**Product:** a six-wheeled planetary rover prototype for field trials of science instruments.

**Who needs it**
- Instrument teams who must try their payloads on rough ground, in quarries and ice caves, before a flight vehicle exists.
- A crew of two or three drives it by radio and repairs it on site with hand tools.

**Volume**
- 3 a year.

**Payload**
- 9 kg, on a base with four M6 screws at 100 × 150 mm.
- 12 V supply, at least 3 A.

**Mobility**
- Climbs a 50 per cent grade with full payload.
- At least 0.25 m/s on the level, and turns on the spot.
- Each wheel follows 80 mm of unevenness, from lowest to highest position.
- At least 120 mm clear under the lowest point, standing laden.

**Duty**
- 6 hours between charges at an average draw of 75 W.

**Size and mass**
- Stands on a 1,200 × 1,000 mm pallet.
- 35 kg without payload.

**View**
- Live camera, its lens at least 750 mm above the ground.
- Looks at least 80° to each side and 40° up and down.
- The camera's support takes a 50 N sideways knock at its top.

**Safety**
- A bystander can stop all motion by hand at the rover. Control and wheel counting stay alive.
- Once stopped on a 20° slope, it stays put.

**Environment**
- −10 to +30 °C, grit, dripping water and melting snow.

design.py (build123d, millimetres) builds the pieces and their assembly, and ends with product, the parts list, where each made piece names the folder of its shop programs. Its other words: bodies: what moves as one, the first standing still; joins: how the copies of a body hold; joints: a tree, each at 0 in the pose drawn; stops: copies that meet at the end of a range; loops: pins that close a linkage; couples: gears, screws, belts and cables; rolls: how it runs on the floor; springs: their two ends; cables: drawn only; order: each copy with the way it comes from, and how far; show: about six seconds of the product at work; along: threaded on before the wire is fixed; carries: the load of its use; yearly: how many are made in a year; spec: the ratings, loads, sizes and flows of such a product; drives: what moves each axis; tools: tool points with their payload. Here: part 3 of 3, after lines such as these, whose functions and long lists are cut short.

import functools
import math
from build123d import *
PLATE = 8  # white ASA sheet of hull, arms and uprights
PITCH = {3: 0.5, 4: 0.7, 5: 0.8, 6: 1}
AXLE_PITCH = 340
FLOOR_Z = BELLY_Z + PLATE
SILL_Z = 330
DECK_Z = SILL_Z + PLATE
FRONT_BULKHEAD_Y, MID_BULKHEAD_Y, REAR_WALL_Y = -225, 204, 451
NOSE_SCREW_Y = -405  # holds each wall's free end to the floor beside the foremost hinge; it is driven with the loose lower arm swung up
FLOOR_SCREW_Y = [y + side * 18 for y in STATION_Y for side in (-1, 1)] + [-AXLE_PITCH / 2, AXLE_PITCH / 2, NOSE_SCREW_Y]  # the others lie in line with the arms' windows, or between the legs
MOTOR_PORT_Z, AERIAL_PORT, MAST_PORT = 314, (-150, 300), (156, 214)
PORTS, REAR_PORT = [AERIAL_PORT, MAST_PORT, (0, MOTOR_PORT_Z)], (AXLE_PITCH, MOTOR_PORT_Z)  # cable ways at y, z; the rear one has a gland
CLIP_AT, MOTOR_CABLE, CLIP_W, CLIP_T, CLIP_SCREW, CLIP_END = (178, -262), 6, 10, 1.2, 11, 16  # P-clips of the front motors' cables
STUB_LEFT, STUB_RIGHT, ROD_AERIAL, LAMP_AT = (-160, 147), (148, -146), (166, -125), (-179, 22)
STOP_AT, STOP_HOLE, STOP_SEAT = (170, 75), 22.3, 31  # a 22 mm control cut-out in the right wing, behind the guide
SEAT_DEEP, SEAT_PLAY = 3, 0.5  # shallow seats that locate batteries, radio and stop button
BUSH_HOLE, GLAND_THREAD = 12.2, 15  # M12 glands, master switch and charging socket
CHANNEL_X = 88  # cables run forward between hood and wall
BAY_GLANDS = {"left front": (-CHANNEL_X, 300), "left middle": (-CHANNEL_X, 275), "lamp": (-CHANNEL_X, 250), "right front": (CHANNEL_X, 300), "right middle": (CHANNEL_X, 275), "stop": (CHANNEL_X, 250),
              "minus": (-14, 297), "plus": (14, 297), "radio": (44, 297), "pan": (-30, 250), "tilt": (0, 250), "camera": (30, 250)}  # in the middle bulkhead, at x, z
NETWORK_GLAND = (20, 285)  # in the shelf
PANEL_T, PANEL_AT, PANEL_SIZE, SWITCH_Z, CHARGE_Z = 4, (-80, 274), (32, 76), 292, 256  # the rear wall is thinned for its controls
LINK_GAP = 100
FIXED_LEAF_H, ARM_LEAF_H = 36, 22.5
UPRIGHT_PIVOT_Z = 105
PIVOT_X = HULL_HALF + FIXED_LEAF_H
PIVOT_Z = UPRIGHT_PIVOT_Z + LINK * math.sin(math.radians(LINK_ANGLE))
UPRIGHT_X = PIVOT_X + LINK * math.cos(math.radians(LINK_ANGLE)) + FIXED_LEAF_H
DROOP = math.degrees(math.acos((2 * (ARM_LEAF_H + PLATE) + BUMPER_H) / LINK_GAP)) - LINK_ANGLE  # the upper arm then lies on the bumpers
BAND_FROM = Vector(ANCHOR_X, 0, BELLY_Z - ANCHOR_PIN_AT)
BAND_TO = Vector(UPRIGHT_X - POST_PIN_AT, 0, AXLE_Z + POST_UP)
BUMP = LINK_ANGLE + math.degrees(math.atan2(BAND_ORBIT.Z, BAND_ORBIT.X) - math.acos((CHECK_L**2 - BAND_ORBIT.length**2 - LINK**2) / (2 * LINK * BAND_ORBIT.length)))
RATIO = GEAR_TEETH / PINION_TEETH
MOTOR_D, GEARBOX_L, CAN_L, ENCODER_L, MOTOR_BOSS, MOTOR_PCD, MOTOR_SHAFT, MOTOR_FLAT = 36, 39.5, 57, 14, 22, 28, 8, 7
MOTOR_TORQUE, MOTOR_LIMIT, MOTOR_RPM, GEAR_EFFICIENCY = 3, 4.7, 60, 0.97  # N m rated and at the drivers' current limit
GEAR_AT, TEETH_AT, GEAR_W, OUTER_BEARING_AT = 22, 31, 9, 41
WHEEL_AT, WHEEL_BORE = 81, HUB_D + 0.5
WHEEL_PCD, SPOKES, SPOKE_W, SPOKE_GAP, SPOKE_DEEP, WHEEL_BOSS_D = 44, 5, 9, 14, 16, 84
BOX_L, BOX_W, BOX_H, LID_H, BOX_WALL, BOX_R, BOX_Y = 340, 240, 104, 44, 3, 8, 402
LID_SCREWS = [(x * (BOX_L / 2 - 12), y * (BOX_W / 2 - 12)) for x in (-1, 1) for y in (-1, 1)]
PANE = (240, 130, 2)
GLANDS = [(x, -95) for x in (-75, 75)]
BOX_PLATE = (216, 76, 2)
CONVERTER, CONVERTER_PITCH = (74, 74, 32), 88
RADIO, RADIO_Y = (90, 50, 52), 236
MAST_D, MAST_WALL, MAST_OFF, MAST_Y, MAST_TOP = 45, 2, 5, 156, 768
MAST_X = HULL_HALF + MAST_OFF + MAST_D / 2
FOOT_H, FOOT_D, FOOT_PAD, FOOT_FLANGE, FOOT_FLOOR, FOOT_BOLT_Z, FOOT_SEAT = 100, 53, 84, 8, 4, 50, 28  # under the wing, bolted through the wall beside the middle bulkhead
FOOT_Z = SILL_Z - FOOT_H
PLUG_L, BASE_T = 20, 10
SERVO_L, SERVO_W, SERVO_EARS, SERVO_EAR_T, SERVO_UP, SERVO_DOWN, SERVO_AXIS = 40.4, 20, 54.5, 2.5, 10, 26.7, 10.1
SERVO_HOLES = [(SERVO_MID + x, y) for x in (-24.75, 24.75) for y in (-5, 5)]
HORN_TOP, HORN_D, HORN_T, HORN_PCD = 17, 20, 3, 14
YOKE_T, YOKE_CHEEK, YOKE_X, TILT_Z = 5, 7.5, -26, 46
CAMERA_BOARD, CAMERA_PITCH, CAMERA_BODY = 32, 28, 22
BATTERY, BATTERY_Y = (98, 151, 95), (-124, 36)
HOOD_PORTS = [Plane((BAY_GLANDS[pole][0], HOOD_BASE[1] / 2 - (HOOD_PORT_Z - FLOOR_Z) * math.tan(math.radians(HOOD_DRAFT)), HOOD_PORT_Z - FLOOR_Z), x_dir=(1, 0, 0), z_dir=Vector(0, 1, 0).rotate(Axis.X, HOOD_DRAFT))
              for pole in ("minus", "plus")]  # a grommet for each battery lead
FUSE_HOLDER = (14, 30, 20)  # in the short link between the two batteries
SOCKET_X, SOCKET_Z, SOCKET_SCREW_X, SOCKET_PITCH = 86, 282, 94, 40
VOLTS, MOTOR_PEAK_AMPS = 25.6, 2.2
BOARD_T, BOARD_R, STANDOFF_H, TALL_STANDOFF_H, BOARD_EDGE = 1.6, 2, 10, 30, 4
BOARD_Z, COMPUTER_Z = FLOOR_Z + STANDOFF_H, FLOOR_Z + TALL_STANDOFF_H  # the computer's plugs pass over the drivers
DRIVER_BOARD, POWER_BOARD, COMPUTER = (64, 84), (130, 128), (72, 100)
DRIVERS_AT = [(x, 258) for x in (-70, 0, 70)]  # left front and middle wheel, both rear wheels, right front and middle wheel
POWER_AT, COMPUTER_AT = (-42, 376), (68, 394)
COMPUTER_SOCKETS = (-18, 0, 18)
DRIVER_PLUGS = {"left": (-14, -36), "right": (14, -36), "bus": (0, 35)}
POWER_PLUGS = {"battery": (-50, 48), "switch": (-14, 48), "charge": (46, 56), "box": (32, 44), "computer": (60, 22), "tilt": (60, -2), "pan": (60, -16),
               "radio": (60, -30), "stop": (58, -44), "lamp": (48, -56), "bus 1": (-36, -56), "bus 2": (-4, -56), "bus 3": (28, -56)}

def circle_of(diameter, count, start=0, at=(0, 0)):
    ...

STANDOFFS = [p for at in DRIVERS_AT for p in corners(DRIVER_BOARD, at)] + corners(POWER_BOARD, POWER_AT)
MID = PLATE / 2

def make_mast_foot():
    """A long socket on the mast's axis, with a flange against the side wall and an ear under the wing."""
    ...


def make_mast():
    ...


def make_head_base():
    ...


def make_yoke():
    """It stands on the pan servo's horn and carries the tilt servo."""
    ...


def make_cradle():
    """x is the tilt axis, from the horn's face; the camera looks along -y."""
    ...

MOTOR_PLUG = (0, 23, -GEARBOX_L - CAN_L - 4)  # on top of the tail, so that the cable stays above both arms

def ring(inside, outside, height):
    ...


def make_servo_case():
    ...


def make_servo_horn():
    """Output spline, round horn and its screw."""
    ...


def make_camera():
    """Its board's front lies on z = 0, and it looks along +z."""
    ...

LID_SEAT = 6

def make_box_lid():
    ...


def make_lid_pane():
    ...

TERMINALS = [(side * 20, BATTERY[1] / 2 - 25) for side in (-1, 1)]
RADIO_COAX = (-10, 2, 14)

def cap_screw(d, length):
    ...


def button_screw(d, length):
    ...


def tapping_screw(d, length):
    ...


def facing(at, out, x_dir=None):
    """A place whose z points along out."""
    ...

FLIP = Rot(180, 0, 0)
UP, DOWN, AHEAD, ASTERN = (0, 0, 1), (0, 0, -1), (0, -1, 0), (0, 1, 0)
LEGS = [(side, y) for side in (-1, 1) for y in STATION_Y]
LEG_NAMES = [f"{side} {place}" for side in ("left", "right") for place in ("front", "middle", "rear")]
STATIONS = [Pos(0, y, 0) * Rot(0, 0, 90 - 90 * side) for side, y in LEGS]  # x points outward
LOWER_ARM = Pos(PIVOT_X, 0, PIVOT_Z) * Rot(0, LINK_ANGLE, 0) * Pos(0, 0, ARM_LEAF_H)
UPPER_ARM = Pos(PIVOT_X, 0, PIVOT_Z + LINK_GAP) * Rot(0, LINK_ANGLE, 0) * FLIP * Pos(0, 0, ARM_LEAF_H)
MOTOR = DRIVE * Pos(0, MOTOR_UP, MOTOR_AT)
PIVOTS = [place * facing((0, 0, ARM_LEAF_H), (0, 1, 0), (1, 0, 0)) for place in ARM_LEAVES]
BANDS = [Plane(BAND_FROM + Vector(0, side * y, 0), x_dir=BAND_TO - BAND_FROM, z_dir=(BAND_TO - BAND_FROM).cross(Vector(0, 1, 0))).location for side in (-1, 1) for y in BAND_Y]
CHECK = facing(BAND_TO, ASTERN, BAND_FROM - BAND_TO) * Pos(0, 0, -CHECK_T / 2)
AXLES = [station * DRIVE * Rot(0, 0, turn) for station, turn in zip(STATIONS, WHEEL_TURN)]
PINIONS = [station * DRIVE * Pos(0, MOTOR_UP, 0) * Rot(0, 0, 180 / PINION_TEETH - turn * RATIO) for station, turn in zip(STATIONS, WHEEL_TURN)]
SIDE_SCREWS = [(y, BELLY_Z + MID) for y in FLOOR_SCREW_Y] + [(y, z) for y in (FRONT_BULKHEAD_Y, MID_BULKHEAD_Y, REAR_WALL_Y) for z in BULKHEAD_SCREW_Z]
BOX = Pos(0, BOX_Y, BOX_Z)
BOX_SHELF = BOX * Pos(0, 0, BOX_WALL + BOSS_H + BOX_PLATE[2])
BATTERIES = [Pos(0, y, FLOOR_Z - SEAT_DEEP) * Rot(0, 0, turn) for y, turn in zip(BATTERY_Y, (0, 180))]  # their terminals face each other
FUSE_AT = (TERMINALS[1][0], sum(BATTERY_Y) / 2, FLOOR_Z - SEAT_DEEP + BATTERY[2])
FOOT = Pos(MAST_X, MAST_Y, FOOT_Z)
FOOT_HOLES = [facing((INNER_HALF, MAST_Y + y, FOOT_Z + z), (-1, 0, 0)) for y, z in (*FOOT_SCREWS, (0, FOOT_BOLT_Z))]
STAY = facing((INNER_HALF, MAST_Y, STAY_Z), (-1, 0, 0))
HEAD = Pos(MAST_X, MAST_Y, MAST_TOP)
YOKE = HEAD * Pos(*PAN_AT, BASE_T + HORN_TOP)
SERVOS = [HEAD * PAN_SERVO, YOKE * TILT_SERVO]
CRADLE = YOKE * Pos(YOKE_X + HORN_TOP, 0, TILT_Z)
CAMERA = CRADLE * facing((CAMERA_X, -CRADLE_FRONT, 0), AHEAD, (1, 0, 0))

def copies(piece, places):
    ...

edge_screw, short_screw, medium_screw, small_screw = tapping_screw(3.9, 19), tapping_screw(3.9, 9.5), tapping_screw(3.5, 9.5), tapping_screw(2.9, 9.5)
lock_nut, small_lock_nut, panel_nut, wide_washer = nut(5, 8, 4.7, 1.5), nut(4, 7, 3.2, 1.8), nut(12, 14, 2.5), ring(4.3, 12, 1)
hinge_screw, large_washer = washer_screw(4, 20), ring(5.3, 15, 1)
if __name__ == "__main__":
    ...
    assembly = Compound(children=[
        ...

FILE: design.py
        *copies(button_screw(4, 10), [BOX_SHELF * Pos(side * CONVERTER_PITCH / 2, 0, 2) for side in (-1, 1)]),  # Converter screw
        *copies(small_lock_nut, [BOX_SHELF * Pos(side * CONVERTER_PITCH / 2, 0, -BOX_PLATE[2]) * FLIP for side in (-1, 1)]),  # Converter nut
        BOX * Pos(0, 0, BOX_H) * make_box_lid(),  # Box lid-1
        BOX * Pos(0, 0, BOX_H + LID_H - PANE[2]) * make_lid_pane(),  # Lid pane-1
        *copies(edge_screw, [BOX * Pos(*p, BOX_H + LID_SEAT) for p in LID_SCREWS]),  # Lid screw

        FOOT * make_mast_foot(),  # Mast foot-1
        *copies(large_washer, FOOT_HOLES),  # Foot washer
        *copies(button_screw(5, 25), [hole * Pos(0, 0, 1) for hole in FOOT_HOLES[:-1]]),  # Foot screw
        *copies(lock_nut, [hole * Pos(0, 0, -PLATE - FOOT_FLANGE) * FLIP for hole in FOOT_HOLES[:-1]]),  # Foot nut
        FOOT * Pos(0, 0, FOOT_FLOOR) * make_mast(),  # Mast-1
        FOOT * facing((FOOT_SEAT, 0, FOOT_BOLT_Z), (1, 0, 0)) * cap_screw(5, 75),  # Mast bolt-1
        FOOT_HOLES[-1] * Pos(0, 0, 1) * lock_nut,  # Mast nut-1
        STAY * edge_screw,  # Stay screw-1
        STAY * Pos(0, 0, -PLATE - MAST_OFF) * ring(4.3, 8, MAST_OFF),  # Stay spacer-1
        HEAD * make_head_base(),  # Head base-1
        *copies(small_screw, [HEAD * facing((side * MAST_D / 2, 0, -PLUG_L / 2), (side, 0, 0)) for side in (-1, 1)]),  # Head screw
        *copies(make_servo_case(), SERVOS),  # Servo
        *copies(make_servo_horn(), SERVOS),  # Servo horn
        *copies(medium_screw, [servo * Pos(*p, SERVO_EAR_T) for servo in SERVOS for p in SERVO_HOLES]),  # Servo screw
        YOKE * make_yoke(),  # Yoke-1
        CRADLE * make_cradle(),  # Cradle-1
        *copies(button_screw(3, 8), [servo * Pos(*p, HORN_TOP + YOKE_T) for servo in SERVOS for p in circle_of(HORN_PCD, 4, 45)]),  # Horn screw
        CAMERA * make_camera(),  # Camera-1
        *copies(tapping_screw(2.2, 6.5), [CAMERA * Pos(x * CAMERA_PITCH / 2, y * CAMERA_PITCH / 2, -BOARD_T) * FLIP for x in (-1, 1) for y in (-1, 1)]),  # Camera screw
    ])


# ================================================================ Product

def made(name, material, finish, **more):
    return {name: {"folder": name.lower().replace(" ", "_"), "material": material, "finish": finish, **more}}


def bought(name, what, finish=None, material=None, grams=None, threads=None, **more):
    given = {"finish": finish, "material": material, "grams": grams, "threads": threads}
    return {name: {"bought": what, **{key: value for key, value in given.items() if value}, **more}}


def thread(d, start, end, male=False, pitch=None):
    return {"male": male, "d": d, "pitch": pitch or PITCH[d], "from": list(start), "to": list(end)}


WHITE, ALUMINIUM, LEAF_STEEL = "#f4f4f2 plastic", "aluminium 6061-T6", "structural steel S355"
GEAR_MOTOR = "planetary gear motor 36 mm, 24 V 1.45 A, 60 rpm, 3 N m, 6 N m peak, encoder"
SERVO = "hobby servo standard 55 g, metal gears, 1 N m, with round aluminium horn"
STOP = "latching mushroom emergency stop, 22 mm bush, 1 NC contact, 24 V 3 A, IP67 front and back"
GLAND = "nylon gland M12 x 1.5, long thread, for 3 to 6.5 mm cable, IP68, with locknut"
ENCLOSURE = "junction box 340 x 240 x 150, ABS, IP55, with knock-outs and a glazed lid"  # used as it is sold
STANDARD = {
    "TAPPING 3.9x19": ("Side screw", "Floor screw", "Wing screw", "Gusset screw", "Deck screw", "Shelf screw", "Rail screw", "Lid screw", "Stay screw"),
    "TAPPING 3.9x9.5": ("Strap screw", "Hood screw", "Radio screw", "Plate screw"), "TAPPING 3.5x9.5": ("Servo screw", "Clip screw"),
    "TAPPING 2.9x9.5": ("Head screw",), "TAPPING 2.2x6.5": ("Camera screw",), "ISO7089 M4": ("Hood washer",),
    "ISO10642 M5x16": ("Post screw",), "ISO7380 M3x6": ("Board screw",), "ISO7380 M3x8": ("Horn screw",), "ISO7380 M4x10": ("Converter screw",), "ISO7380 M4x12": ("Bar bolt",),
    "ISO7380 M4x16": ("Socket screw", "Bar screw"), "ISO7380 M4x20": ("Flange screw",), "ISO7380 M5x14": ("Pivot screw",), "ISO7380 M5x16": ("Anchor screw",), "ISO7380 M5x20": ("Box screw",),
    "ISO7380 M5x25": ("Wheel screw", "Foot screw"), "ISO4762 M3x10": ("Motor screw",), "ISO4762 M4x30": ("Cover screw",), "ISO4762 M5x12": ("Axle screw",), "ISO4762 M5x55": ("Pin bolt",),
    "ISO4762 M5x75": ("Mast bolt",), "ISO4026 M5x6": ("Set screw",), "ISO10511 M4": ("Arm nut", "Leaf nut", "Bar nut", "Converter nut"),
    "ISO7040 M5": ("Pivot nut", "Pin nut", "Box nut", "Foot nut", "Mast nut"), "ISO4032 M6": ("Aerial nut",), "ISO4035 M8": ("Lamp nut",), "ISO2338 3x10": ("Dowel",),
    "BEARING 6001": ("Axle bearing inner", "Axle bearing outer"), "BEARING 6801": ("Tail bearing inner", "Tail bearing outer"),
}
PIECES = {name: {"bought": size, "finish": "steel" if size.startswith(("BEARING", "ISO2338")) else "zinc steel"} for size, names in STANDARD.items() for name in names}

for entry in [
    *[made(name, "ASA", WHITE) for name in ("Floor", "Side wall", "Front bulkhead", "Middle bulkhead", "Rear wall", "Radio shelf", "Hatch", "Left wing", "Right wing", "Gusset", "Lower arm", "Upper arm", "Upright")],
    *[made(name, "PA12", WHITE) for name in ("Mast foot", "Head base", "Yoke", "Cradle")],
    *[made(name, LEAF_STEEL, "zinc steel") for name in ("Arm leaf", "Fixed leaf", "Bar bracket")],
    *[made(name, "aluminium 5052-H32", "aluminium") for name in ("Battery strap", "Radio strap", "Hub cap", "Box rail", "Box plate")],
    made("Payload bar", "aluminium 5052-H32", "#8c8f92 anodised"),
    *[made(name, ALUMINIUM, "aluminium") for name in ("Band anchor", "Band post", "Band pin", "Bearing flange", "Hub")],
    *[made(name, ALUMINIUM, "#18191b anodised") for name in ("Motor plate", "Gear cover")],
    made("Axle", "stainless steel 17-4PH", "stainless steel"),
    made("Seal sleeve", "stainless steel 303", "stainless steel"),
    made("Pivot sleeve", "phosphor bronze", "bronze"),
    made("Gear", "aluminium 7075-T6", "aluminium"),
    made("Pinion", "steel C45", "steel"),
    made("Wheel", "PA12", "black plastic"),
    made("Mast", ALUMINIUM, "white paint"),
    made("Thermal hood", "PET", "#d9a521 plastic"),
    made("Check link", "acetal (POM)", "#e9e6da plastic"),
    *[made(name, "FR4", "green") for name in ("Driver board", "Power board")],
    bought("Gearbox", GEAR_MOTOR, "#5d6468 paint", "steel and zinc", 182, [thread(3, (*p, 0), (*p, -7)) for p in circle_of(MOTOR_PCD, 4, 45)]),
    bought("Motor", GEAR_MOTOR, "#e4e7ea paint", "zinc steel", 227),
    bought("Motor shaft", GEAR_MOTOR, "steel", "steel C45", 11),
    bought("Key", "parallel key DIN6885 A 4 x 4 x 16, steel C45", "bright steel", "steel C45", 1.9),
    bought("Shaft seal", "rotary shaft seal 15 x 26 x 7, type A, nbr", "black rubber", "rubber", 5.5),
    bought("Tyre", "flat-free tyre 320 x 66, microcellular rubber, smooth tread", "black rubber", "rubber", 520),
    bought("Band", "rubber band NR 70 Shore A, 6 mm cord, endless, 462 long, with two whipped eyes", "#b98a1e rubber", "rubber NR", 15),
    bought("Droop bumper", "FOOT 16x5", "#cfcfcb rubber"),
    bought("Payload insert", "INSERT M6x8", "brass"),
    bought("Payload spacer", "round spacer M6 x 5, bore 6.4, outside 18, aluminium", "aluminium", "aluminium", 3),
    bought("Hatch insert", "INSERT M4x8", "brass"),
    bought("Hatch screw", "knurled thumb screw M4 x 16, with collar, head 16 x 9.5", "stainless steel", "stainless steel 303", 9, [thread(4, (0, 0, 0), (0, 0, -16), True)]),
    bought("Hatch gasket", "self-adhesive EPDM foam tape 7 x 3", "black rubber", "foam", 1.4),
    *[bought(name, "large or penny washer ISO7093 M5, 15 x 1, zinc steel", "zinc steel", "mild steel", 1.2) for name in ("Axle washer", "Anchor washer", "Foot washer")],
    bought("Aerial washer", "large or penny washer ISO7093 M6, 18 x 1.6, zinc steel", "zinc steel", "mild steel", 2.8),
    bought("Flange washer", "large or penny washer ISO7093 M4, 12 x 1, zinc steel", "zinc steel", "mild steel", 0.8),
    *[bought(name, "button head screw M4 x 20 with captive 12 mm washer, zinc steel", "zinc steel", "bolt steel 23MnB4", 3, [thread(4, (0, 0, 0), (0, 0, -19), True)]) for name in ("Arm screw", "Leaf screw")],
    bought("Hood grommet", "rubber grommet, 6 bore, for a 12 mm hole in a 1 mm panel", "black rubber", "rubber", 0.7, flexible=True),
    bought("Grommet", "slit rubber grommet, 14 bore, for a 20 mm hole in an 8 mm wall", "#cfcfcb rubber", "rubber", 2.9, flexible=True),
    bought("Cable clip", "nylon P-clip 6 mm, 10 wide, M4, black", "black plastic", "pa6", 0.7, flexible=True),
    bought("Battery pad", "self-adhesive EPDM foam tape 25 x 3", "black rubber", "foam", 1),
    bought("Radio pad", "self-adhesive EPDM foam tape 16 x 3", "black rubber", "foam", 0.6),
    bought("Bar spacer", "round spacer M4 x 3, bore 4.3, outside 8, nylon", "white plastic", "pa6", 0.1),
    bought("Stay spacer", "round spacer M4 x 5, bore 4.3, outside 8, nylon", "white plastic", "pa6", 0.2),
    bought("Battery fuse", "sealed in-line holder with a 30 A 32 V blade fuse", "black plastic", "pa6", 12),
    bought("Battery", "LiFePO4 battery 12.8 V 20 Ah with BMS protection and thermistor, 151 x 98 x 95", "black plastic", "ABS", 2400),
    *[bought(name, f"board pillar M3 x {high} with stud, brass", "brass", "brass", grams, [thread(3, (0, 0, -0.75), (0, 0, -6), True), thread(3, (0, 0, high), (0, 0, high - 6))])
      for name, high, grams in (("Standoff", STANDOFF_H, 2.2), ("Tall standoff", TALL_STANDOFF_H, 6.6))],
    bought("Computer", "Pico-ITX single-board computer 5 V 8 W with heat sink", "green plastic", "FR4", 120),
    bought("Radio", "wireless bridge 5 GHz and 2.4 GHz, 9 to 36 V, 6 W, IP65", "white plastic", "ASA", 180),
    bought("Stub aerial", "stub aerial 2.4 GHz, M6 panel mount", "#3c3f42 plastic", "brass", 12, [thread(6, (0, 0, 0), (0, 0, -15), True)]),
    bought("Rod aerial", "rod aerial 5 GHz, M6 panel mount", "#c4c7cc plastic", "brass", 22, [thread(6, (0, 0, 0), (0, 0, -15), True)]),
    bought("Status lamp", "LED signal lamp 8 mm, 24 V 0.2 W, IP67", "#8a8fa8 plastic", "brass", 8, [thread(8, (0, 0, 0), (0, 0, -16), True, 1.25)]),
    bought("Stop button", STOP, "black plastic", "pa6", 14, [thread(22, (0, 0, -13), (0, 0, -0.5), True, 1.5)]),
    bought("Stop head", STOP, "red plastic", "pa6", 14),
    bought("Stop nut", STOP, "grey plastic", "pa6", 4, [thread(22, (0, 0, 0), (0, 0, 6), pitch=1.5)]),
    bought("Stop contacts", STOP, "grey plastic", "pa6", 17),
    bought("Master switch", "sealed on-off toggle switch, M12 bush, 28 V 25 A", "nickel plated", "brass", 26, [thread(12, (0, 0, 0.5), (0, 0, 12), True, 1)]),
    bought("Charge socket", "charging socket 5.5 x 2.5, M12 bush, 30 V 5 A", "black plastic", "pa6, glass-filled", 2.6, [thread(12, (0, 0, -14), (0, 0, 0), True, 1)]),
    bought("Panel nut", "panel nut M12 x 1, 14 across flats", "nickel", "brass", 1.2, [thread(12, (0, 0, 0), (0, 0, 2.5), pitch=1)]),
    bought("Payload socket", "M12 junction block, two sockets, 12 V 4 A, IP67", "black plastic", "pa6", 55,
           [thread(4, (SOCKET_SCREW_X - SOCKET_X, y, 0), (SOCKET_SCREW_X - SOCKET_X, y, -10)) for y in (-SOCKET_PITCH / 2, SOCKET_PITCH / 2)]),
    bought("Deck box", ENCLOSURE, "#c5cac6 plastic", "ABS", 680),
    bought("Box lid", ENCLOSURE, "#c5cac6 plastic", "ABS", 420),
    bought("Lid pane", ENCLOSURE, "#4d5a68 plastic", "acrylic", 74),
    bought("Gland", GLAND, "black plastic", "pa6", 4, [thread(12, (0, 0, 0), (0, 0, -GLAND_THREAD), True, 1.5)]),
    bought("Gland nut", GLAND, "black plastic", "pa6", 1, [thread(12, (0, 0, 0), (0, 0, 5), pitch=1.5)]),
    bought("Payload converter", "potted DC-DC converter 24 V to 12 V 4 A", "aluminium", "aluminium", 260),
    bought("Servo", SERVO, "black plastic", "pa6, glass-filled", 54),
    bought("Servo horn", SERVO, "#303234 paint", "aluminium", 4, [thread(3, (*p, HORN_TOP), (*p, HORN_TOP - HORN_T)) for p in circle_of(HORN_PCD, 4, 45)]),
    bought("Camera", "USB board camera 32 x 32 with M12 lens, 5 V 1 W", "black plastic", "FR4", 22),
]:
    PIECES.update(entry)


def some(name, *numbers):
    """Copies by their numbers, each alone or in a range."""
    return [f"{name}-{n}" for item in numbers for n in (item if isinstance(item, range) else [item])]


def first(name, count):
    return some(name, range(1, count + 1))


def of_leg(k, name, count=1, picks=None):
    """Leg k's copies of a piece of which each leg has count."""
    return [f"{name}-{k * count + n + 1}" for n in (range(count) if picks is None else picks)]


def point(place, at=(0, 0, 0)):
    return [round(v, 3) for v in (place * Pos(*at)).position]


def way(place, along=UP):
    return [round(b - a, 5) for a, b in zip(place.position, (place * Pos(*along)).position)]


def put(names, direction=UP, travel=40):
    return {"put": [names] if isinstance(names, str) else names, "from": list(direction), "travel": travel}


def group(name, base, *steps):
    return {"group": name, "steps": [{"put": [base] if isinstance(base, str) else base}, *steps]}


def pairs(hinges):
    return [2 * h + n for h in hinges for n in (0, 1)]


LOWER, UPPER, AT_HULL, AT_UPRIGHT = (0, 1, 2, 3), (4, 5, 6, 7), (0, 1, 4, 5), (2, 3, 6, 7)
BODIES, JOINTS, LOOPS, COUPLES, STOPS, SPRINGS, DRIVES, JOINS = {"hull": ["Floor-1"]}, [], [], [], [], [], [], []
ARM_GROUPS, WALL_STEPS, LEG_STEPS, WHEEL_STEPS = [], {-1: [], 1: []}, [], []
WHEEL_TORQUE, WHEEL_PEAK = [round(torque * RATIO * GEAR_EFFICIENCY, 1) for torque in (MOTOR_TORQUE, MOTOR_LIMIT)]

for k, (leg, station) in enumerate(zip(LEG_NAMES, STATIONS)):
    own = functools.partial(of_leg, k)
    one = lambda name: own(name)[0]
    out, inward, hinge_axis = way(station, (1, 0, 0)), way(station, (-1, 0, 0)), way(station, (0, -1, 0))
    for level, hinges in (("lower", LOWER), ("upper", UPPER)):
        BODIES[f"{leg} {level} arm"] = (own(f"{level.title()} arm") + own("Arm screw", 16, pairs(hinges)) + own("Arm nut", 16, pairs(hinges))
                                        + [c for name in ("Arm leaf", "Pivot sleeve", "Pivot screw", "Pivot nut") for c in own(name, 8, hinges)])
    BODIES[f"{leg} lower arm"] += own("Droop bumper", 2)
    BODIES[f"{leg} check link"] = own("Check link")
    BODIES[f"{leg} upright"] = (own("Fixed leaf", 8, AT_UPRIGHT) + own("Leaf screw", 16, pairs(AT_UPRIGHT)) + own("Leaf nut", 16, pairs(AT_UPRIGHT))
                                + own("Band pin", 4, (2, 3)) + [own(name, 2)[1] for name in ("Pin bolt", "Pin nut")]
                                + [one(name) for name in ("Upright", "Band post", "Post screw", "Bearing flange", "Motor plate", "Gearbox", "Motor", "Tail bearing outer", "Gear cover", "Shaft seal")]
                                + [c for name, count in (("Flange washer", 4), ("Flange screw", 4), ("Motor screw", 4), ("Cover screw", 4), ("Dowel", 2), ("Axle bearing outer", 2)) for c in own(name, count)])
    BODIES[f"{leg} wheel"] = ([one(name) for name in ("Axle", "Gear", "Seal sleeve", "Hub", "Axle washer", "Axle screw", "Wheel", "Tyre", "Hub cap")]
                              + own("Key", 2) + own("Axle bearing inner", 2) + own("Wheel screw", SPOKES))
    BODIES[f"{leg} pinion"] = [one(name) for name in ("Pinion", "Motor shaft", "Set screw", "Tail bearing inner")]
    pivot = lambda x, z: point(station, (x, 0, z))
    JOINTS += [
        {"name": f"{leg} lift", "type": "hinge", "on": "hull", "moves": f"{leg} lower arm", "at": pivot(PIVOT_X, PIVOT_Z), "axis": hinge_axis, "range": [-round(DROOP, 1), round(BUMP, 1)]},
        {"name": f"{leg} upper hinge", "type": "hinge", "on": "hull", "moves": f"{leg} upper arm", "at": pivot(PIVOT_X, PIVOT_Z + LINK_GAP), "axis": hinge_axis},
        {"name": f"{leg} knee", "type": "hinge", "on": f"{leg} lower arm", "moves": f"{leg} upright", "at": pivot(UPRIGHT_X - FIXED_LEAF_H, UPRIGHT_PIVOT_Z), "axis": hinge_axis},
        {"name": f"{leg} link eye", "type": "hinge", "on": f"{leg} upright", "moves": f"{leg} check link", "at": point(station, BAND_TO), "axis": hinge_axis},
        {"name": f"{leg} wheel", "type": "hinge", "on": f"{leg} upright", "moves": f"{leg} wheel", "at": point(AXLES[k], (0, 0, WHEEL_AT)), "axis": [1, 0, 0]},
        {"name": f"{leg} motor", "type": "hinge", "on": f"{leg} upright", "moves": f"{leg} pinion", "at": point(PINIONS[k], (0, 0, TEETH_AT)), "axis": [1, 0, 0]},
    ]
    LOOPS.append({"between": [f"{leg} upper arm", f"{leg} upright"], "at": pivot(UPRIGHT_X - FIXED_LEAF_H, UPRIGHT_PIVOT_Z + LINK_GAP), "axis": hinge_axis})
    LOOPS.append({"between": [f"{leg} check link", "hull"], "type": "slot", "at": point(station, BAND_FROM), "axis": hinge_axis, "along": way(station * CHECK, (1, 0, 0))})
    COUPLES.append({"follows": f"{leg} motor", "drive": f"{leg} wheel", "ratio": -RATIO, "between": [one("Pinion"), one("Gear")]})
    STOPS += [{"joint": f"{leg} lift", "at": -round(DROOP, 1), "between": [own("Droop bumper", 2)[0], one("Upper arm")]},
              {"joint": f"{leg} lift", "at": round(BUMP, 1), "between": [one("Check link"), own("Band pin", 4)[0]]}]
    SPRINGS += [{"copy": band, "from": ["hull", point(station * place)], "to": [f"{leg} upright", point(station * place, ((BAND_TO - BAND_FROM).length, 0, 0))]} for band, place in zip(own("Band", 4), BANDS)]
    DRIVES.append({"joint": f"{leg} wheel", "by": [one("Gearbox"), one("Motor shaft")], "rated": WHEEL_TORQUE, "peak": WHEEL_PEAK, "speed": round(6 * MOTOR_RPM / RATIO), "brake": False})
    JOINS += [[a, b, "press"] for a, b in [*[(d, one("Motor plate")) for d in own("Dowel", 2)], (one("Tyre"), one("Wheel")), (one("Shaft seal"), one("Gear cover")), (one("Tail bearing inner"), one("Pinion")),
                                           (own("Axle bearing outer", 2)[1], one("Gear cover")), (own("Axle bearing inner", 2)[0], one("Axle"))]]
    # Medium threadlocker. Screws that pass through ASA into tapped metal have a nylon patch instead, since the liquid cracks it
    JOINS += [[one("Axle screw"), one("Axle"), "glue"], [one("Set screw"), one("Pinion"), "glue"], *[[bumper, one("Lower arm"), "glue"] for bumper in own("Droop bumper", 2)]]
    JOINS += [[screw, one("Hub"), "glue"] for screw in own("Wheel screw", SPOKES)]

    def pinned(hinges, *names):
        """The front and the rear hinges take their pieces from opposite sides; a name with "-" comes from between them."""
        return [put(own(name.lstrip("-"), 8, [h for h in hinges if PIVOTS[h].position.Y * side > 0]), way(station, (0, -side if name[0] == "-" else side, 0)), 20) for name in names for side in (-1, 1)]

    def bolted(hinges):
        """Pivot screws and their nuts; a lower hinge's nut comes from under its arm."""
        below = way(station * LOWER_ARM, (0, 0, -60))
        return [*pinned(hinges, "Pivot screw"), *pinned([h for h in hinges if h in UPPER], "-Pivot nut"),
                *[{"put": step["put"], "path": [[10 * v for v in step["from"]], below]} for step in pinned([h for h in hinges if h in LOWER], "-Pivot nut")]]

    def banded(end):
        """The two halves of a pin through fork and check link, and their bolt."""
        ahead, astern = way(station, AHEAD), way(station, ASTERN)
        return [put(own("Band pin", 4)[2 * end], ahead, 20), put(own("Band pin", 4)[2 * end + 1], astern, 20), put(own("Pin bolt", 2)[end], ahead, 60), put(own("Pin nut", 2)[end], astern, 20)]

    inner, outer = [[own(f"Axle bearing {part}", 2)[n] for part in ("inner", "outer")] for n in (0, 1)]
    keyway, along_link = way(AXLES[k], (1, 0, 0)), way(station * CHECK, (-1, 0, 0))
    # Each arm gets its hull hinges on the bench, so they are in line before their feet are bolted to the flat side wall
    for level, hinges, plate, rise in (("lower", LOWER, LOWER_ARM, -40), ("upper", UPPER, UPPER_ARM, 40)):
        at_hull = hinges[:2]
        ARM_GROUPS.append(group(f"{leg} {level} arm", own(f"{level.title()} arm"), *[put(own("Droop bumper", 2), way(station * plate), 10)] * (level == "lower"),
                                put(own("Arm leaf", 8, hinges), way(station * plate, DOWN)), put(own("Arm screw", 16, pairs(hinges)), way(station * plate), 25),
                                {"put": own("Arm nut", 16, pairs(hinges)), "path": [way(station * plate, (0, 0, -10)), way(station * plate, (30, 0, 0))]},
                                *pinned(at_hull, "Pivot sleeve", "Fixed leaf", "Pivot screw", "-Pivot nut")))
        WALL_STEPS[LEGS[k][0]] += [put(f"@{leg} {level} arm", out, 60), put(own("Leaf screw", 16, pairs(at_hull)), inward, 25),
                                   {"put": own("Leaf nut", 16, pairs(at_hull)), "path": [[10 * v for v in out], [0, 0, rise]]}]
    LEG_STEPS += [
        group(f"{leg} pinion", one("Pinion"), put([one("Tail bearing inner"), one("Tail bearing outer")], out)),
        group(f"{leg} motor", one("Motor plate"), put(own("Dowel", 2), out), put([one("Gearbox"), one("Motor"), one("Motor shaft")], inward), put(own("Motor screw", 4), out),
              put(f"@{leg} pinion", out), put(one("Set screw"), way(PINIONS[k], (1, 0, 0)), 20)),
        group(f"{leg} axle", one("Axle"), put(inner, inward), put(own("Key", 2)[0], keyway, 10)),
        group(f"{leg} cover", one("Gear cover"), put(one("Shaft seal"), inward, 50), put(outer, inward)),
        group(f"{leg} post", one("Band post"), put(one("Check link"), inward), *banded(1)),
        group(f"{leg} drive", one("Upright"), put(own("Fixed leaf", 8, AT_UPRIGHT), inward), put(own("Leaf screw", 16, pairs(AT_UPRIGHT)), out, 25), put(own("Leaf nut", 16, pairs(AT_UPRIGHT)), inward),
              put(one("Bearing flange"), out), put(f"@{leg} post", inward), put(one("Post screw"), out), put(f"@{leg} motor", out, 140), put(own("Flange washer", 4), inward), put(own("Flange screw", 4), inward),
              put(f"@{leg} axle", out), put(one("Gear"), out, 80), put(f"@{leg} cover", out, 80), put(own("Cover screw", 4), out),
              put(one("Seal sleeve"), out, 50), put(own("Key", 2)[1], keyway, 10), put(one("Hub"), out), put(one("Axle washer"), out, 10), put(one("Axle screw"), out, 20),
              *pinned(AT_UPRIGHT, "-Pivot sleeve")),
        put(f"@{leg} drive", along_link, 280), *bolted(AT_UPRIGHT), *banded(0),
        {"put": own("Band", 4), "in_place": "tied"},  # the eyes are stretched over the pins' ends
    ]
    WHEEL_STEPS += [group(f"{leg} wheel", one("Wheel"), put(one("Tyre"), out, 80)), put(f"@{leg} wheel", out, 100), put(one("Hub cap"), out), put(own("Wheel screw", SPOKES), out)]

BODIES["yoke"] = ["Yoke-1", "Servo horn-1", "Servo-2", *some("Servo screw", range(5, 9)), *first("Horn screw", 4)]
BODIES["camera"] = ["Cradle-1", "Servo horn-2", "Camera-1", *some("Horn screw", range(5, 9)), *first("Camera screw", 4)]
JOINTS += [{"name": "pan", "type": "hinge", "on": "hull", "moves": "yoke", "at": point(YOKE), "axis": [0, 0, 1], "range": [-90, 90]},
           {"name": "tilt", "type": "hinge", "on": "yoke", "moves": "camera", "at": point(CRADLE), "axis": [1, 0, 0], "range": [-45, 45]}]
DRIVES += [{"joint": joint, "by": [f"Servo-{n}", f"Servo horn-{n}"], "rated": 0.33, "peak": 1, "speed": 300, "brake": False} for n, joint in ((1, "pan"), (2, "tilt"))]

LEFT, RIGHT = (-1, 0, 0), (1, 0, 0)
PADDED = [*zip(first("Battery strap", 2), first("Battery pad", 2)), ("Radio strap-1", "Radio pad-1")]
glands = lambda numbers, side, travel=20: [put(some("Gland", *numbers), side, travel), put(some("Gland nut", *numbers), [-v for v in side], travel)]
IN_BULKHEAD = len(BAY_GLANDS)


def wall_screws(wall, side):
    """A side wall's screws; the one at the nose comes from under the front arm."""
    screws = of_leg(wall, "Side screw", len(SIDE_SCREWS))
    nose = screws.pop(FLOOR_SCREW_Y.index(NOSE_SCREW_Y))
    return [put(screws, side, 20), {"put": [nose], "path": [[25 * v for v in side], [0, 0, -60]]}]


ORDER = [
    {"put": ["Floor-1"]}, put(first("Payload insert", 4), UP, 10), put(first("Payload spacer", 4), UP, 10), put(first("Band anchor", 6), DOWN), put(first("Anchor washer", 12)), put(first("Anchor screw", 12)),
    group("middle bulkhead", "Middle bulkhead-1", *glands(range(1, IN_BULKHEAD + 1), AHEAD)),
    group("rear wall", "Rear wall-1", put(first("Hatch insert", 2), ASTERN, 10), put("Hatch gasket-1", ASTERN, 10),
          put("Master switch-1", AHEAD), put("Panel nut-1", ASTERN), put("Charge socket-1", ASTERN), put("Panel nut-2", AHEAD)),
    put("Front bulkhead-1"), put("@middle bulkhead"), put(first("Floor screw", 4), DOWN),
    put(first("Standoff", len(STANDOFFS))), put(first("Tall standoff", 4)), put([*first("Driver board", 3), "Power board-1", "Computer-1"], UP, 200), put(first("Board screw", len(STANDOFFS) + 4)),
    put("@rear wall", ASTERN), put(some("Floor screw", 5, 6), DOWN),
    *ARM_GROUPS,
    group("left wall", "Side wall-1", put(first("Grommet", 3), LEFT, 20), *glands([IN_BULKHEAD + 1], LEFT), put("Bar bracket-1", RIGHT), *WALL_STEPS[-1], put(first("Gusset", 4), UP), put(first("Gusset screw", 8), RIGHT)),
    group("right wall", "Side wall-2", put(some("Grommet", 4, 5, 6), RIGHT, 20), *glands([IN_BULKHEAD + 2], RIGHT), put("Bar bracket-2", LEFT),
          put("Mast foot-1", RIGHT), put(first("Foot washer", 4), LEFT), put(first("Foot screw", 4), LEFT), put(first("Foot nut", 4), RIGHT, 12),
          *WALL_STEPS[1], put(some("Gusset", 5, 6, 7), UP), put(some("Gusset screw", range(9, 15)), LEFT)),
    put("@left wall", LEFT, 60), *wall_screws(0, LEFT), put("@right wall", RIGHT, 60), *wall_screws(1, RIGHT),
    *LEG_STEPS,
    group("left wing", "Left wing-1", put(["Stub aerial-1", "Status lamp-1"]), put("Aerial washer-1", DOWN), put(["Aerial nut-1", "Lamp nut-1", "Cable clip-1"], DOWN), put("Clip screw-1", DOWN)),
    group("right wing", "Right wing-1", put(["Stub aerial-2", "Rod aerial-1"]), put(some("Aerial washer", 2, 3), DOWN), put([*some("Aerial nut", 2, 3), "Cable clip-2"], DOWN), put("Clip screw-2", DOWN),
          put(["Stop button-1", "Stop head-1"]), put("Stop nut-1", DOWN, 20), put("Stop contacts-1", DOWN, 20)),
    put("@left wing", UP, 90), put(first("Wing screw", 5), RIGHT), put("@right wing", UP, 120), put(some("Wing screw", range(6, 11)), LEFT), put(first("Deck screw", 8)),
    group("head", "Head base-1", put(["Servo-1", "Servo horn-1"], RIGHT), put(first("Servo screw", 4)), put("Yoke-1"), put(first("Horn screw", 4)),
          put(["Servo-2", "Servo horn-2"]), put(some("Servo screw", range(5, 9)), RIGHT), put("Cradle-1", RIGHT), put(some("Horn screw", range(5, 9)), RIGHT),
          put("Camera-1", ASTERN), put(first("Camera screw", 4), ASTERN)),
    put("Mast-1", UP, 110), put("Mast bolt-1", RIGHT, 80), put("Foot washer-5", LEFT, 20), put("Mast nut-1", LEFT, 20), put("Stay spacer-1"), put("Stay screw-1", LEFT),
    put("@head"), put("Head screw-1", LEFT), put("Head screw-2", RIGHT),
    *[group(f"strap {n}", strap_copy, put(pad_copy, DOWN, 100)) for n, (strap_copy, pad_copy) in enumerate(PADDED, 1)],
    put(first("Battery", 2), UP, 220), put("Battery fuse-1"), put("@strap 1", UP, 220), put("@strap 2", UP, 220), put(first("Strap screw", 4)),
    group("hood", "Thermal hood-1", put(first("Hood grommet", 2), way(HOOD_PORTS[0].location), 10)), put("@hood", UP, 220), put(first("Hood washer", 4)), put(first("Hood screw", 4)),
    put("Payload socket-1", UP, 100), put(first("Socket screw", 2), AHEAD),
    group("shelf", "Radio shelf-1", *glands([IN_BULKHEAD + 3, IN_BULKHEAD + 4], UP)),
    put("@shelf", UP, 80), put(first("Shelf screw", 4)), put(some("Shelf screw", 5, 6, 7), LEFT), put(some("Shelf screw", 8, 9, 10), RIGHT), put("Radio-1"), put("@strap 3", UP, 70), put(first("Radio screw", 2)),
    group("converter", "Box plate-1", put("Payload converter-1"), put(first("Converter screw", 2)), put(first("Converter nut", 2), DOWN)),
    group("box", "Deck box-1", *glands([IN_BULKHEAD + 5, IN_BULKHEAD + 6], DOWN), put("@converter", UP, 110), put(first("Plate screw", 4))),
    put(first("Box rail", 2)), put(first("Rail screw", 4)), put("@box"), put(first("Box screw", 4)), put(first("Box nut", 4), DOWN, 15), put(["Box lid-1", "Lid pane-1"]), put(first("Lid screw", 4), UP, 60),
    put("Hatch-1", ASTERN), put(first("Hatch screw", 2), ASTERN),
    put(["Payload bar-2", "Bar spacer-1"], AHEAD), put("Payload bar-1", AHEAD), put([*first("Bar screw", 2), "Bar bolt-1"], AHEAD), put(first("Bar nut", 3), ASTERN, 20),
    *WHEEL_STEPS,
]
JOINS += [[spacer, "Floor-1", "glue"] for spacer in first("Payload spacer", 4)]
JOINS += [["Hatch gasket-1", "Rear wall-1", "glue"], *[[pad_copy, strap_copy, "glue"] for strap_copy, pad_copy in PADDED]]
JOINS += [["Battery fuse-1", battery, "rests"] for battery in first("Battery", 2)]  # it lies across the two, between its short leads
JOINS += [[rubber, f"Side wall-{1 + n // len(PORTS)}", "snap"] for n, rubber in enumerate(first("Grommet", 2 * len(PORTS)))] + [[rubber, "Thermal hood-1", "snap"] for rubber in first("Hood grommet", 2)]
JOINS += [[bush, "Floor-1", "press"] for bush in first("Payload insert", 4)] + [[bush, "Rear wall-1", "press"] for bush in first("Hatch insert", 2)]  # set hot


def lead(d, finish, *corners, onto="hull", last=0):
    """A cable along straight runs, bent round their corners. Its last corners, so many, move with the body onto."""
    corners = [Vector(c) for c in corners]
    runs = [b - a for a, b in zip(corners, corners[1:])]
    through = [(0, corners[0], runs[0])]
    for n, (at, before, after) in enumerate(zip(corners[1:], runs, runs[1:]), 1):
        half, into, away = math.radians(before.get_angle(after)) / 2, before.normalized(), after.normalized()
        back = max(3.8 * d * math.tan(half), min(before.length, after.length) / 3)
        crown = [(n, at + (away - into).normalized() * back * math.tan(half / 2), into + away)] if half > 0.5 else []
        through += [(n, at - into * back, before), *crown, (n, at + away * back, after)]
    through.append((len(runs), corners[-1], runs[-1]))
    return {"d": d, "finish": finish, "through": [[onto if n >= len(corners) - last else "hull", [round(v, 2) for v in at], [round(v, 4) for v in run.normalized()]] for n, at, run in through]}


def plug(board_at, at, rise, aside=0):
    """A plug on a board, and the corner over it where its cable turns."""
    x, y = board_at[0] + at[0], board_at[1] + at[1] + aside
    return [(x, y, BOARD_Z + BOARD_T + 1), (x, y, rise)]


def power(name, rise, aside=0):
    return plug(POWER_AT, POWER_PLUGS[name], rise, aside)


# Supply rails
#   battery  25.6 V, 20 Ah: two LiFePO4 blocks with a 30 A fuse in their series link; 4 mm2 leads to the 20 A main fuse on the power board; charging socket behind a 5 A fuse
#   live     through the 25 A master switch, which cuts everything else off the battery
#   logic    25.6 V, 5 A fuse, with a bulk capacitor that damps the switch-on surge: radio, status lamp, payload converter (12 V 4 A at the payload socket), the computer's 5 V converter, and the drivers' controllers and encoders, which count on during a stop
#   run      logic through the stop button and a latching relay, which only a new edge of the computer's enable sets: coils of all motor relays, precharge, and the servos' 5 V converter
#   motor    25.6 V, 8.7 A rated, 13.2 A peak, a 5 A fuse a driver: through a 30 A relay that closes once the capacitors are charged to nine tenths; a chopper burns what a full or cold battery refuses, from 31 V
#   5 V      3 A for computer and camera, a second 3 A rail for the servos; each driver board makes its own
# Loads and inputs
#   six wheel motors, 1.45 A rated, limited to 2.2 A, and their encoders: two on each driver board, a cable of 6 x 0.34 mm2 each. When run drops, a relay on the driver takes both off their bridges
#            and shorts them, whatever the motor rail does. Braking is electric: stopped on 20 degrees, the laden rover creeps about half a metre a minute
#   driver boards: a cable of 6 x 0.5 mm2 each from the power board (motor, ground, I2C bus, logic, run)
#   pan and tilt servos: three-core leads from the power board up the mast; camera: USB from the computer up the mast
#   computer: ten cores from the power board (5 V, I2C bus, enable, servo pulses, and the voltages of battery, stop button and motor rail, by which it finds a welded contact)
#   radio: supply from the power board, network from the computer, three coaxial leads to the aerials
#   stop button, master switch, charging socket, status lamp, deck box: two cores each to the power board, and no two of their plugs are alike
# Leads are drawn through their glands before the plugs are crimped on. A cable tie behind each grommet takes the pull; ties and plugs are left out
BLACK, RED, ORANGE, GREY = "black rubber", "#b3261e rubber", "#c9701a rubber", "#8d9194 rubber"


def bay(name, inside, outside):
    """Through a gland of the middle bulkhead, from a corner at y in the bay to one in the trunk."""
    x, z = BAY_GLANDS[name]
    return [(x, inside, z), (x, outside, z)]


CABLES = []
for k, (side, y) in enumerate(LEGS):
    leg, at = LEG_NAMES[k], lambda x, y, z: (side * x, y, z)
    board_at, key = DRIVERS_AT[1 if y > 0 else 1 + side], "left" if (side < 0) == (y != 0) else "right"
    run = plug(board_at, DRIVER_PLUGS[key], 228)
    if y > 0:
        run += [at(30, 262, MOTOR_PORT_Z), at(30, y, MOTOR_PORT_Z), at(158, y, MOTOR_PORT_Z), at(176, y - 28, 298)]
    elif y == 0:
        run += [*bay(leg, 266, 140), at(CHANNEL_X, 60, MOTOR_PORT_Z - 3.1), at(CHANNEL_X, 0, MOTOR_PORT_Z - 3.1), at(142, 0, MOTOR_PORT_Z - 3.1), at(168, -30, 296)]
    else:
        clip_z = SILL_Z - CLIP_T - MOTOR_CABLE / 2
        run += [at(104, 280, 260), *bay(leg, 280, 150), at(CHANNEL_X, 90, MOTOR_PORT_Z + 3.1), at(CHANNEL_X, 0, MOTOR_PORT_Z + 3.1), at(197, 0, MOTOR_PORT_Z + 3.1), at(197, -180, 304),
                at(CLIP_AT[0], CLIP_AT[1] + 28, clip_z), at(CLIP_AT[0], CLIP_AT[1] - 25, clip_z), at(156, y + 28, 320), at(161, y + 13, 315)]
    CABLES.append(lead(MOTOR_CABLE, ORANGE, *run))
    CABLES[-1]["through"].append([f"{leg} upright", point(STATIONS[k] * MOTOR, MOTOR_PLUG), [side, 0, 0]])  # a free bow above the upper arm, with slack for the whole travel

for n, board_at, rise in zip((3, 1, 2), DRIVERS_AT, (236, 245, 254)):
    CABLES.append(lead(7, GREY, *power(f"bus {n}", rise), *plug(board_at, DRIVER_PLUGS["bus"], rise)[::-1]))

terminal = lambda battery, pole, dx=0, dy=0: point(BATTERIES[battery], (TERMINALS[pole][0] + dx, TERMINALS[pole][1] + dy, BATTERY[2] + 6))
TERMINAL_Z, OVER_STRAP = terminal(0, 0)[2], 302
RADIO_TOP = DECK_Z - SEAT_DEEP + RADIO[2] + 3
PANEL_X, PANEL_Y = -PANEL_AT[0], REAR_WALL_Y - MID
STUD_Z = SILL_Z - 7
COMPUTER_FRONT, COMPUTER_MOUTH = COMPUTER_AT[1] - COMPUTER[1] / 2 + 1, COMPUTER_Z + BOARD_T + 7
GLAND_AT = [(x, BOX_Y + y) for x, y in GLANDS]
CONVERTER_Y, CONVERTER_Z = BOX_Y - CONVERTER[1] / 2, BOX_SHELF.position.Z + 18


def from_computer(socket, rise):
    """Straight out of a socket for the length of its plug, and up."""
    x = COMPUTER_AT[0] + COMPUTER_SOCKETS[socket]
    return [(x, COMPUTER_FRONT, COMPUTER_MOUTH), (x, COMPUTER_FRONT - 38, COMPUTER_MOUTH), (x, COMPUTER_FRONT - 38, rise)]


def coax(n, x, behind):
    """From the radio's nth socket round its back, and forward along the wall at x over the shelf's front edge."""
    return [(RADIO_COAX[n], RADIO_Y - 13.5, RADIO_TOP + 2), (RADIO_COAX[n], behind, RADIO_TOP + 2), (RADIO_COAX[n], behind, DECK_Z + 4), (x, behind, DECK_Z + 4), (x, MID_BULKHEAD_Y - 30, DECK_Z + 4)]


def up_mast(name, dy, dz, top):
    """From its gland out through the side wall, and up the mast past the cross bolt."""
    (x, z), (y, low) = BAY_GLANDS[name], MAST_PORT
    return [*bay(name, 245, y + dy), (75, y + dy / 2, low + dz), (MAST_X - dz, y + dy / 2, low + dz), (MAST_X - dz, y + 1.2 * dy, FOOT_Z + 30), (MAST_X - dz, y + 1.2 * dy, top)]


def to_wing(name, side):
    """From its gland forward beside the motor cables, and out by their grommet."""
    return [*bay(name, 262, 125), (side * 98, 50, MOTOR_PORT_Z), (side * 98, 4.7, MOTOR_PORT_Z), (side * 138, 4.7, MOTOR_PORT_Z)]


SERVO_LEAD = (SERVO_AXIS, 0, 4 - SERVO_DOWN)
CABLES += [
    lead(5, RED, terminal(1, 1, dy=-6), (-20, 2, TERMINAL_Z), (-12, 24, OVER_STRAP), (14, 64, OVER_STRAP), *bay("plus", 95, 250), *power("battery", 290, 3.6)[::-1]),
    lead(5, BLACK, terminal(0, 0, dy=6), (-20, -52, TERMINAL_Z), (-36, -20, 298), (-36, 45, OVER_STRAP), *bay("minus", 95, 250), *power("battery", 280, -3.6)[::-1]),
    *[lead(5, RED, terminal(battery, pole, dy=6), (FUSE_AT[0], FUSE_AT[1] + end * FUSE_HOLDER[1] / 2, TERMINAL_Z)) for battery, pole, end in ((0, 1, -1), (1, 0, 1))],
    *[lead(3.6, RED, *power("switch", 312 + aside, aside), (PANEL_X, 392, z), (PANEL_X, PANEL_Y - 27, z)) for aside, z in ((-2.85, SWITCH_Z), (2.85, SWITCH_Z + 9.5))],
    lead(5, RED, *power("charge", CHARGE_Z + 10), (PANEL_X - 10, 402, CHARGE_Z + 4), (PANEL_X - 2, PANEL_Y - 14, CHARGE_Z)),
    lead(1.6, GREY, *power("computer", 250), (COMPUTER_AT[0] - 32, COMPUTER_AT[1] + 20, 250), (COMPUTER_AT[0] - 32, COMPUTER_AT[1] + 20, COMPUTER_Z + BOARD_T + 9)),  # flat
    lead(3.5, BLACK, *power("lamp", 264), (-50, 290, 262), *to_wing("lamp", -1), (-155, LAMP_AT[1], 300), (*LAMP_AT, 300), (*LAMP_AT, STUD_Z - 1)),
    lead(4, RED, *power("stop", 264), (60, 285, 264), *to_wing("stop", 1), (STOP_AT[0], 22, 302), (STOP_AT[0], STOP_AT[1] - 15, 302)),
    lead(4, BLACK, *power("radio", 284), *bay("radio", 250, 145), (88, 145, 365), (80, RADIO_Y - 16, 365), (RADIO[0] / 2, RADIO_Y - 16, 365)),
    lead(5, GREY, *from_computer(1, 274), (*NETWORK_GLAND, 290), (*NETWORK_GLAND, 380), (NETWORK_GLAND[0], RADIO_Y + RADIO[1] / 2, 380)),
    lead(2.5, BLACK, *coax(0, -102, 272), (-102, MAST_PORT[0], 300), (-102, *MAST_PORT), (-140, *MAST_PORT), (*STUB_LEFT, 270), (*STUB_LEFT, STUD_Z)),
    *[lead(2.5, BLACK, *coax(n, x, behind), (x - 28, 110, 300), (x - 28, AERIAL_PORT[0], AERIAL_PORT[1] + dz), (132, AERIAL_PORT[0], AERIAL_PORT[1] + dz), (*at, AERIAL_PORT[1] + dz), (*at, STUD_Z))
      for n, x, behind, at, dz in ((1, 105, 272, STUB_RIGHT, 1.5), (2, 101, 268, ROD_AERIAL, -1.5))],
    lead(4.5, BLACK, *power("box", 270), (*GLAND_AT[0], 270), (*GLAND_AT[0], CONVERTER_Z), (-20, CONVERTER_Y - 25, CONVERTER_Z), (-20, CONVERTER_Y, CONVERTER_Z)),
    lead(4.5, "#e8e6df rubber", (20, CONVERTER_Y, CONVERTER_Z), (20, CONVERTER_Y - 25, CONVERTER_Z), (*GLAND_AT[1], CONVERTER_Z + 4), (*GLAND_AT[1], 354), (GLAND_AT[1][0], 190, 354), (20, -40, 345), (-45, -205, 353),
         (-48, -262, 351), (10, -262, 310), (SOCKET_X - 10, -262, SOCKET_Z + 12), (SOCKET_X - 10, FRONT_BULKHEAD_Y + MID, SOCKET_Z + 12)),
    lead(3, BLACK, *power("pan", 272), (-20, 290, 272), *up_mast("pan", -5, -2.5, MAST_TOP + 19), (MAST_X - 27, MAST_Y - 40, MAST_TOP + 19), (MAST_X - 19, MAST_Y - 84, MAST_TOP - 13),
         point(SERVOS[0] * Pos(20, 0, 0), SERVO_LEAD), point(SERVOS[0], SERVO_LEAD)),
    lead(3, "#9a4a3c rubber", *power("tilt", 278), (0, 290, 278), *up_mast("tilt", -5, 2.5, MAST_TOP + 24), (MAST_X - 35, MAST_Y + 8, MAST_TOP + 40), point(SERVOS[1] * Pos(-14, 28, -8), SERVO_LEAD),
         point(SERVOS[1] * Pos(16, 28, 0), SERVO_LEAD), point(SERVOS[1] * Pos(16, 0, 0), SERVO_LEAD), point(SERVOS[1], SERVO_LEAD), onto="yoke", last=4),
    lead(3, BLACK, *from_computer(2, 280), *up_mast("camera", 5, 0, MAST_TOP + 45), (MAST_X + 18, MAST_Y + 4, MAST_TOP + 75), point(CAMERA, (0, 0, -35)), point(CAMERA, (0, 0, -6)), onto="camera", last=2),
]

product = {
    "name": "Magma White six-wheeled Mars analogue rover",
    "yearly": 3,
    "pieces": PIECES,
    "bodies": BODIES,
    "joins": JOINS,
    "joints": JOINTS,
    "loops": LOOPS,
    "couples": COUPLES,
    "stops": STOPS,
    "springs": SPRINGS,
    "drives": DRIVES,
    "tools": [{"on": "Floor-1", "at": [0, -AXLE_PITCH, FLOOR_Z], "payload_kg": 9}],
    "rolls": {"along": [0, -1, 0], "wheels": [[f"{leg} wheel", f"Tyre-{k + 1}"] for k, leg in enumerate(LEG_NAMES)]},
    "carries": [{"on": ["Floor-1"], "newtons": 90}],
    "cables": CABLES,
    "order": ORDER,
    "show": [
        {"move": {"roll": 250, "pan": -60, "tilt": 20}, "seconds": 1.4},
        {"move": {"roll": 400, "left front lift": 19, "right front lift": 19, "pan": 0, "tilt": 40}, "seconds": 1},
        {"move": {"roll": 740, "left front lift": 0, "right front lift": 0, "left middle lift": 19, "right middle lift": 19, "pan": 60, "tilt": 0}, "seconds": 1.3},
        {"move": {"roll": 1080, "left middle lift": 0, "right middle lift": 0, "left rear lift": 19, "right rear lift": 19, "tilt": -25}, "seconds": 1.3},
        {"move": {"roll": 1250, "left rear lift": 0, "right rear lift": 0, "pan": 0, "tilt": 0}, "seconds": 1},
    ],
    "spec": {"size": [1000, 900, None], "grams": 35000, "volts": VOLTS, "watts": 75, "run_hours": 6},
}
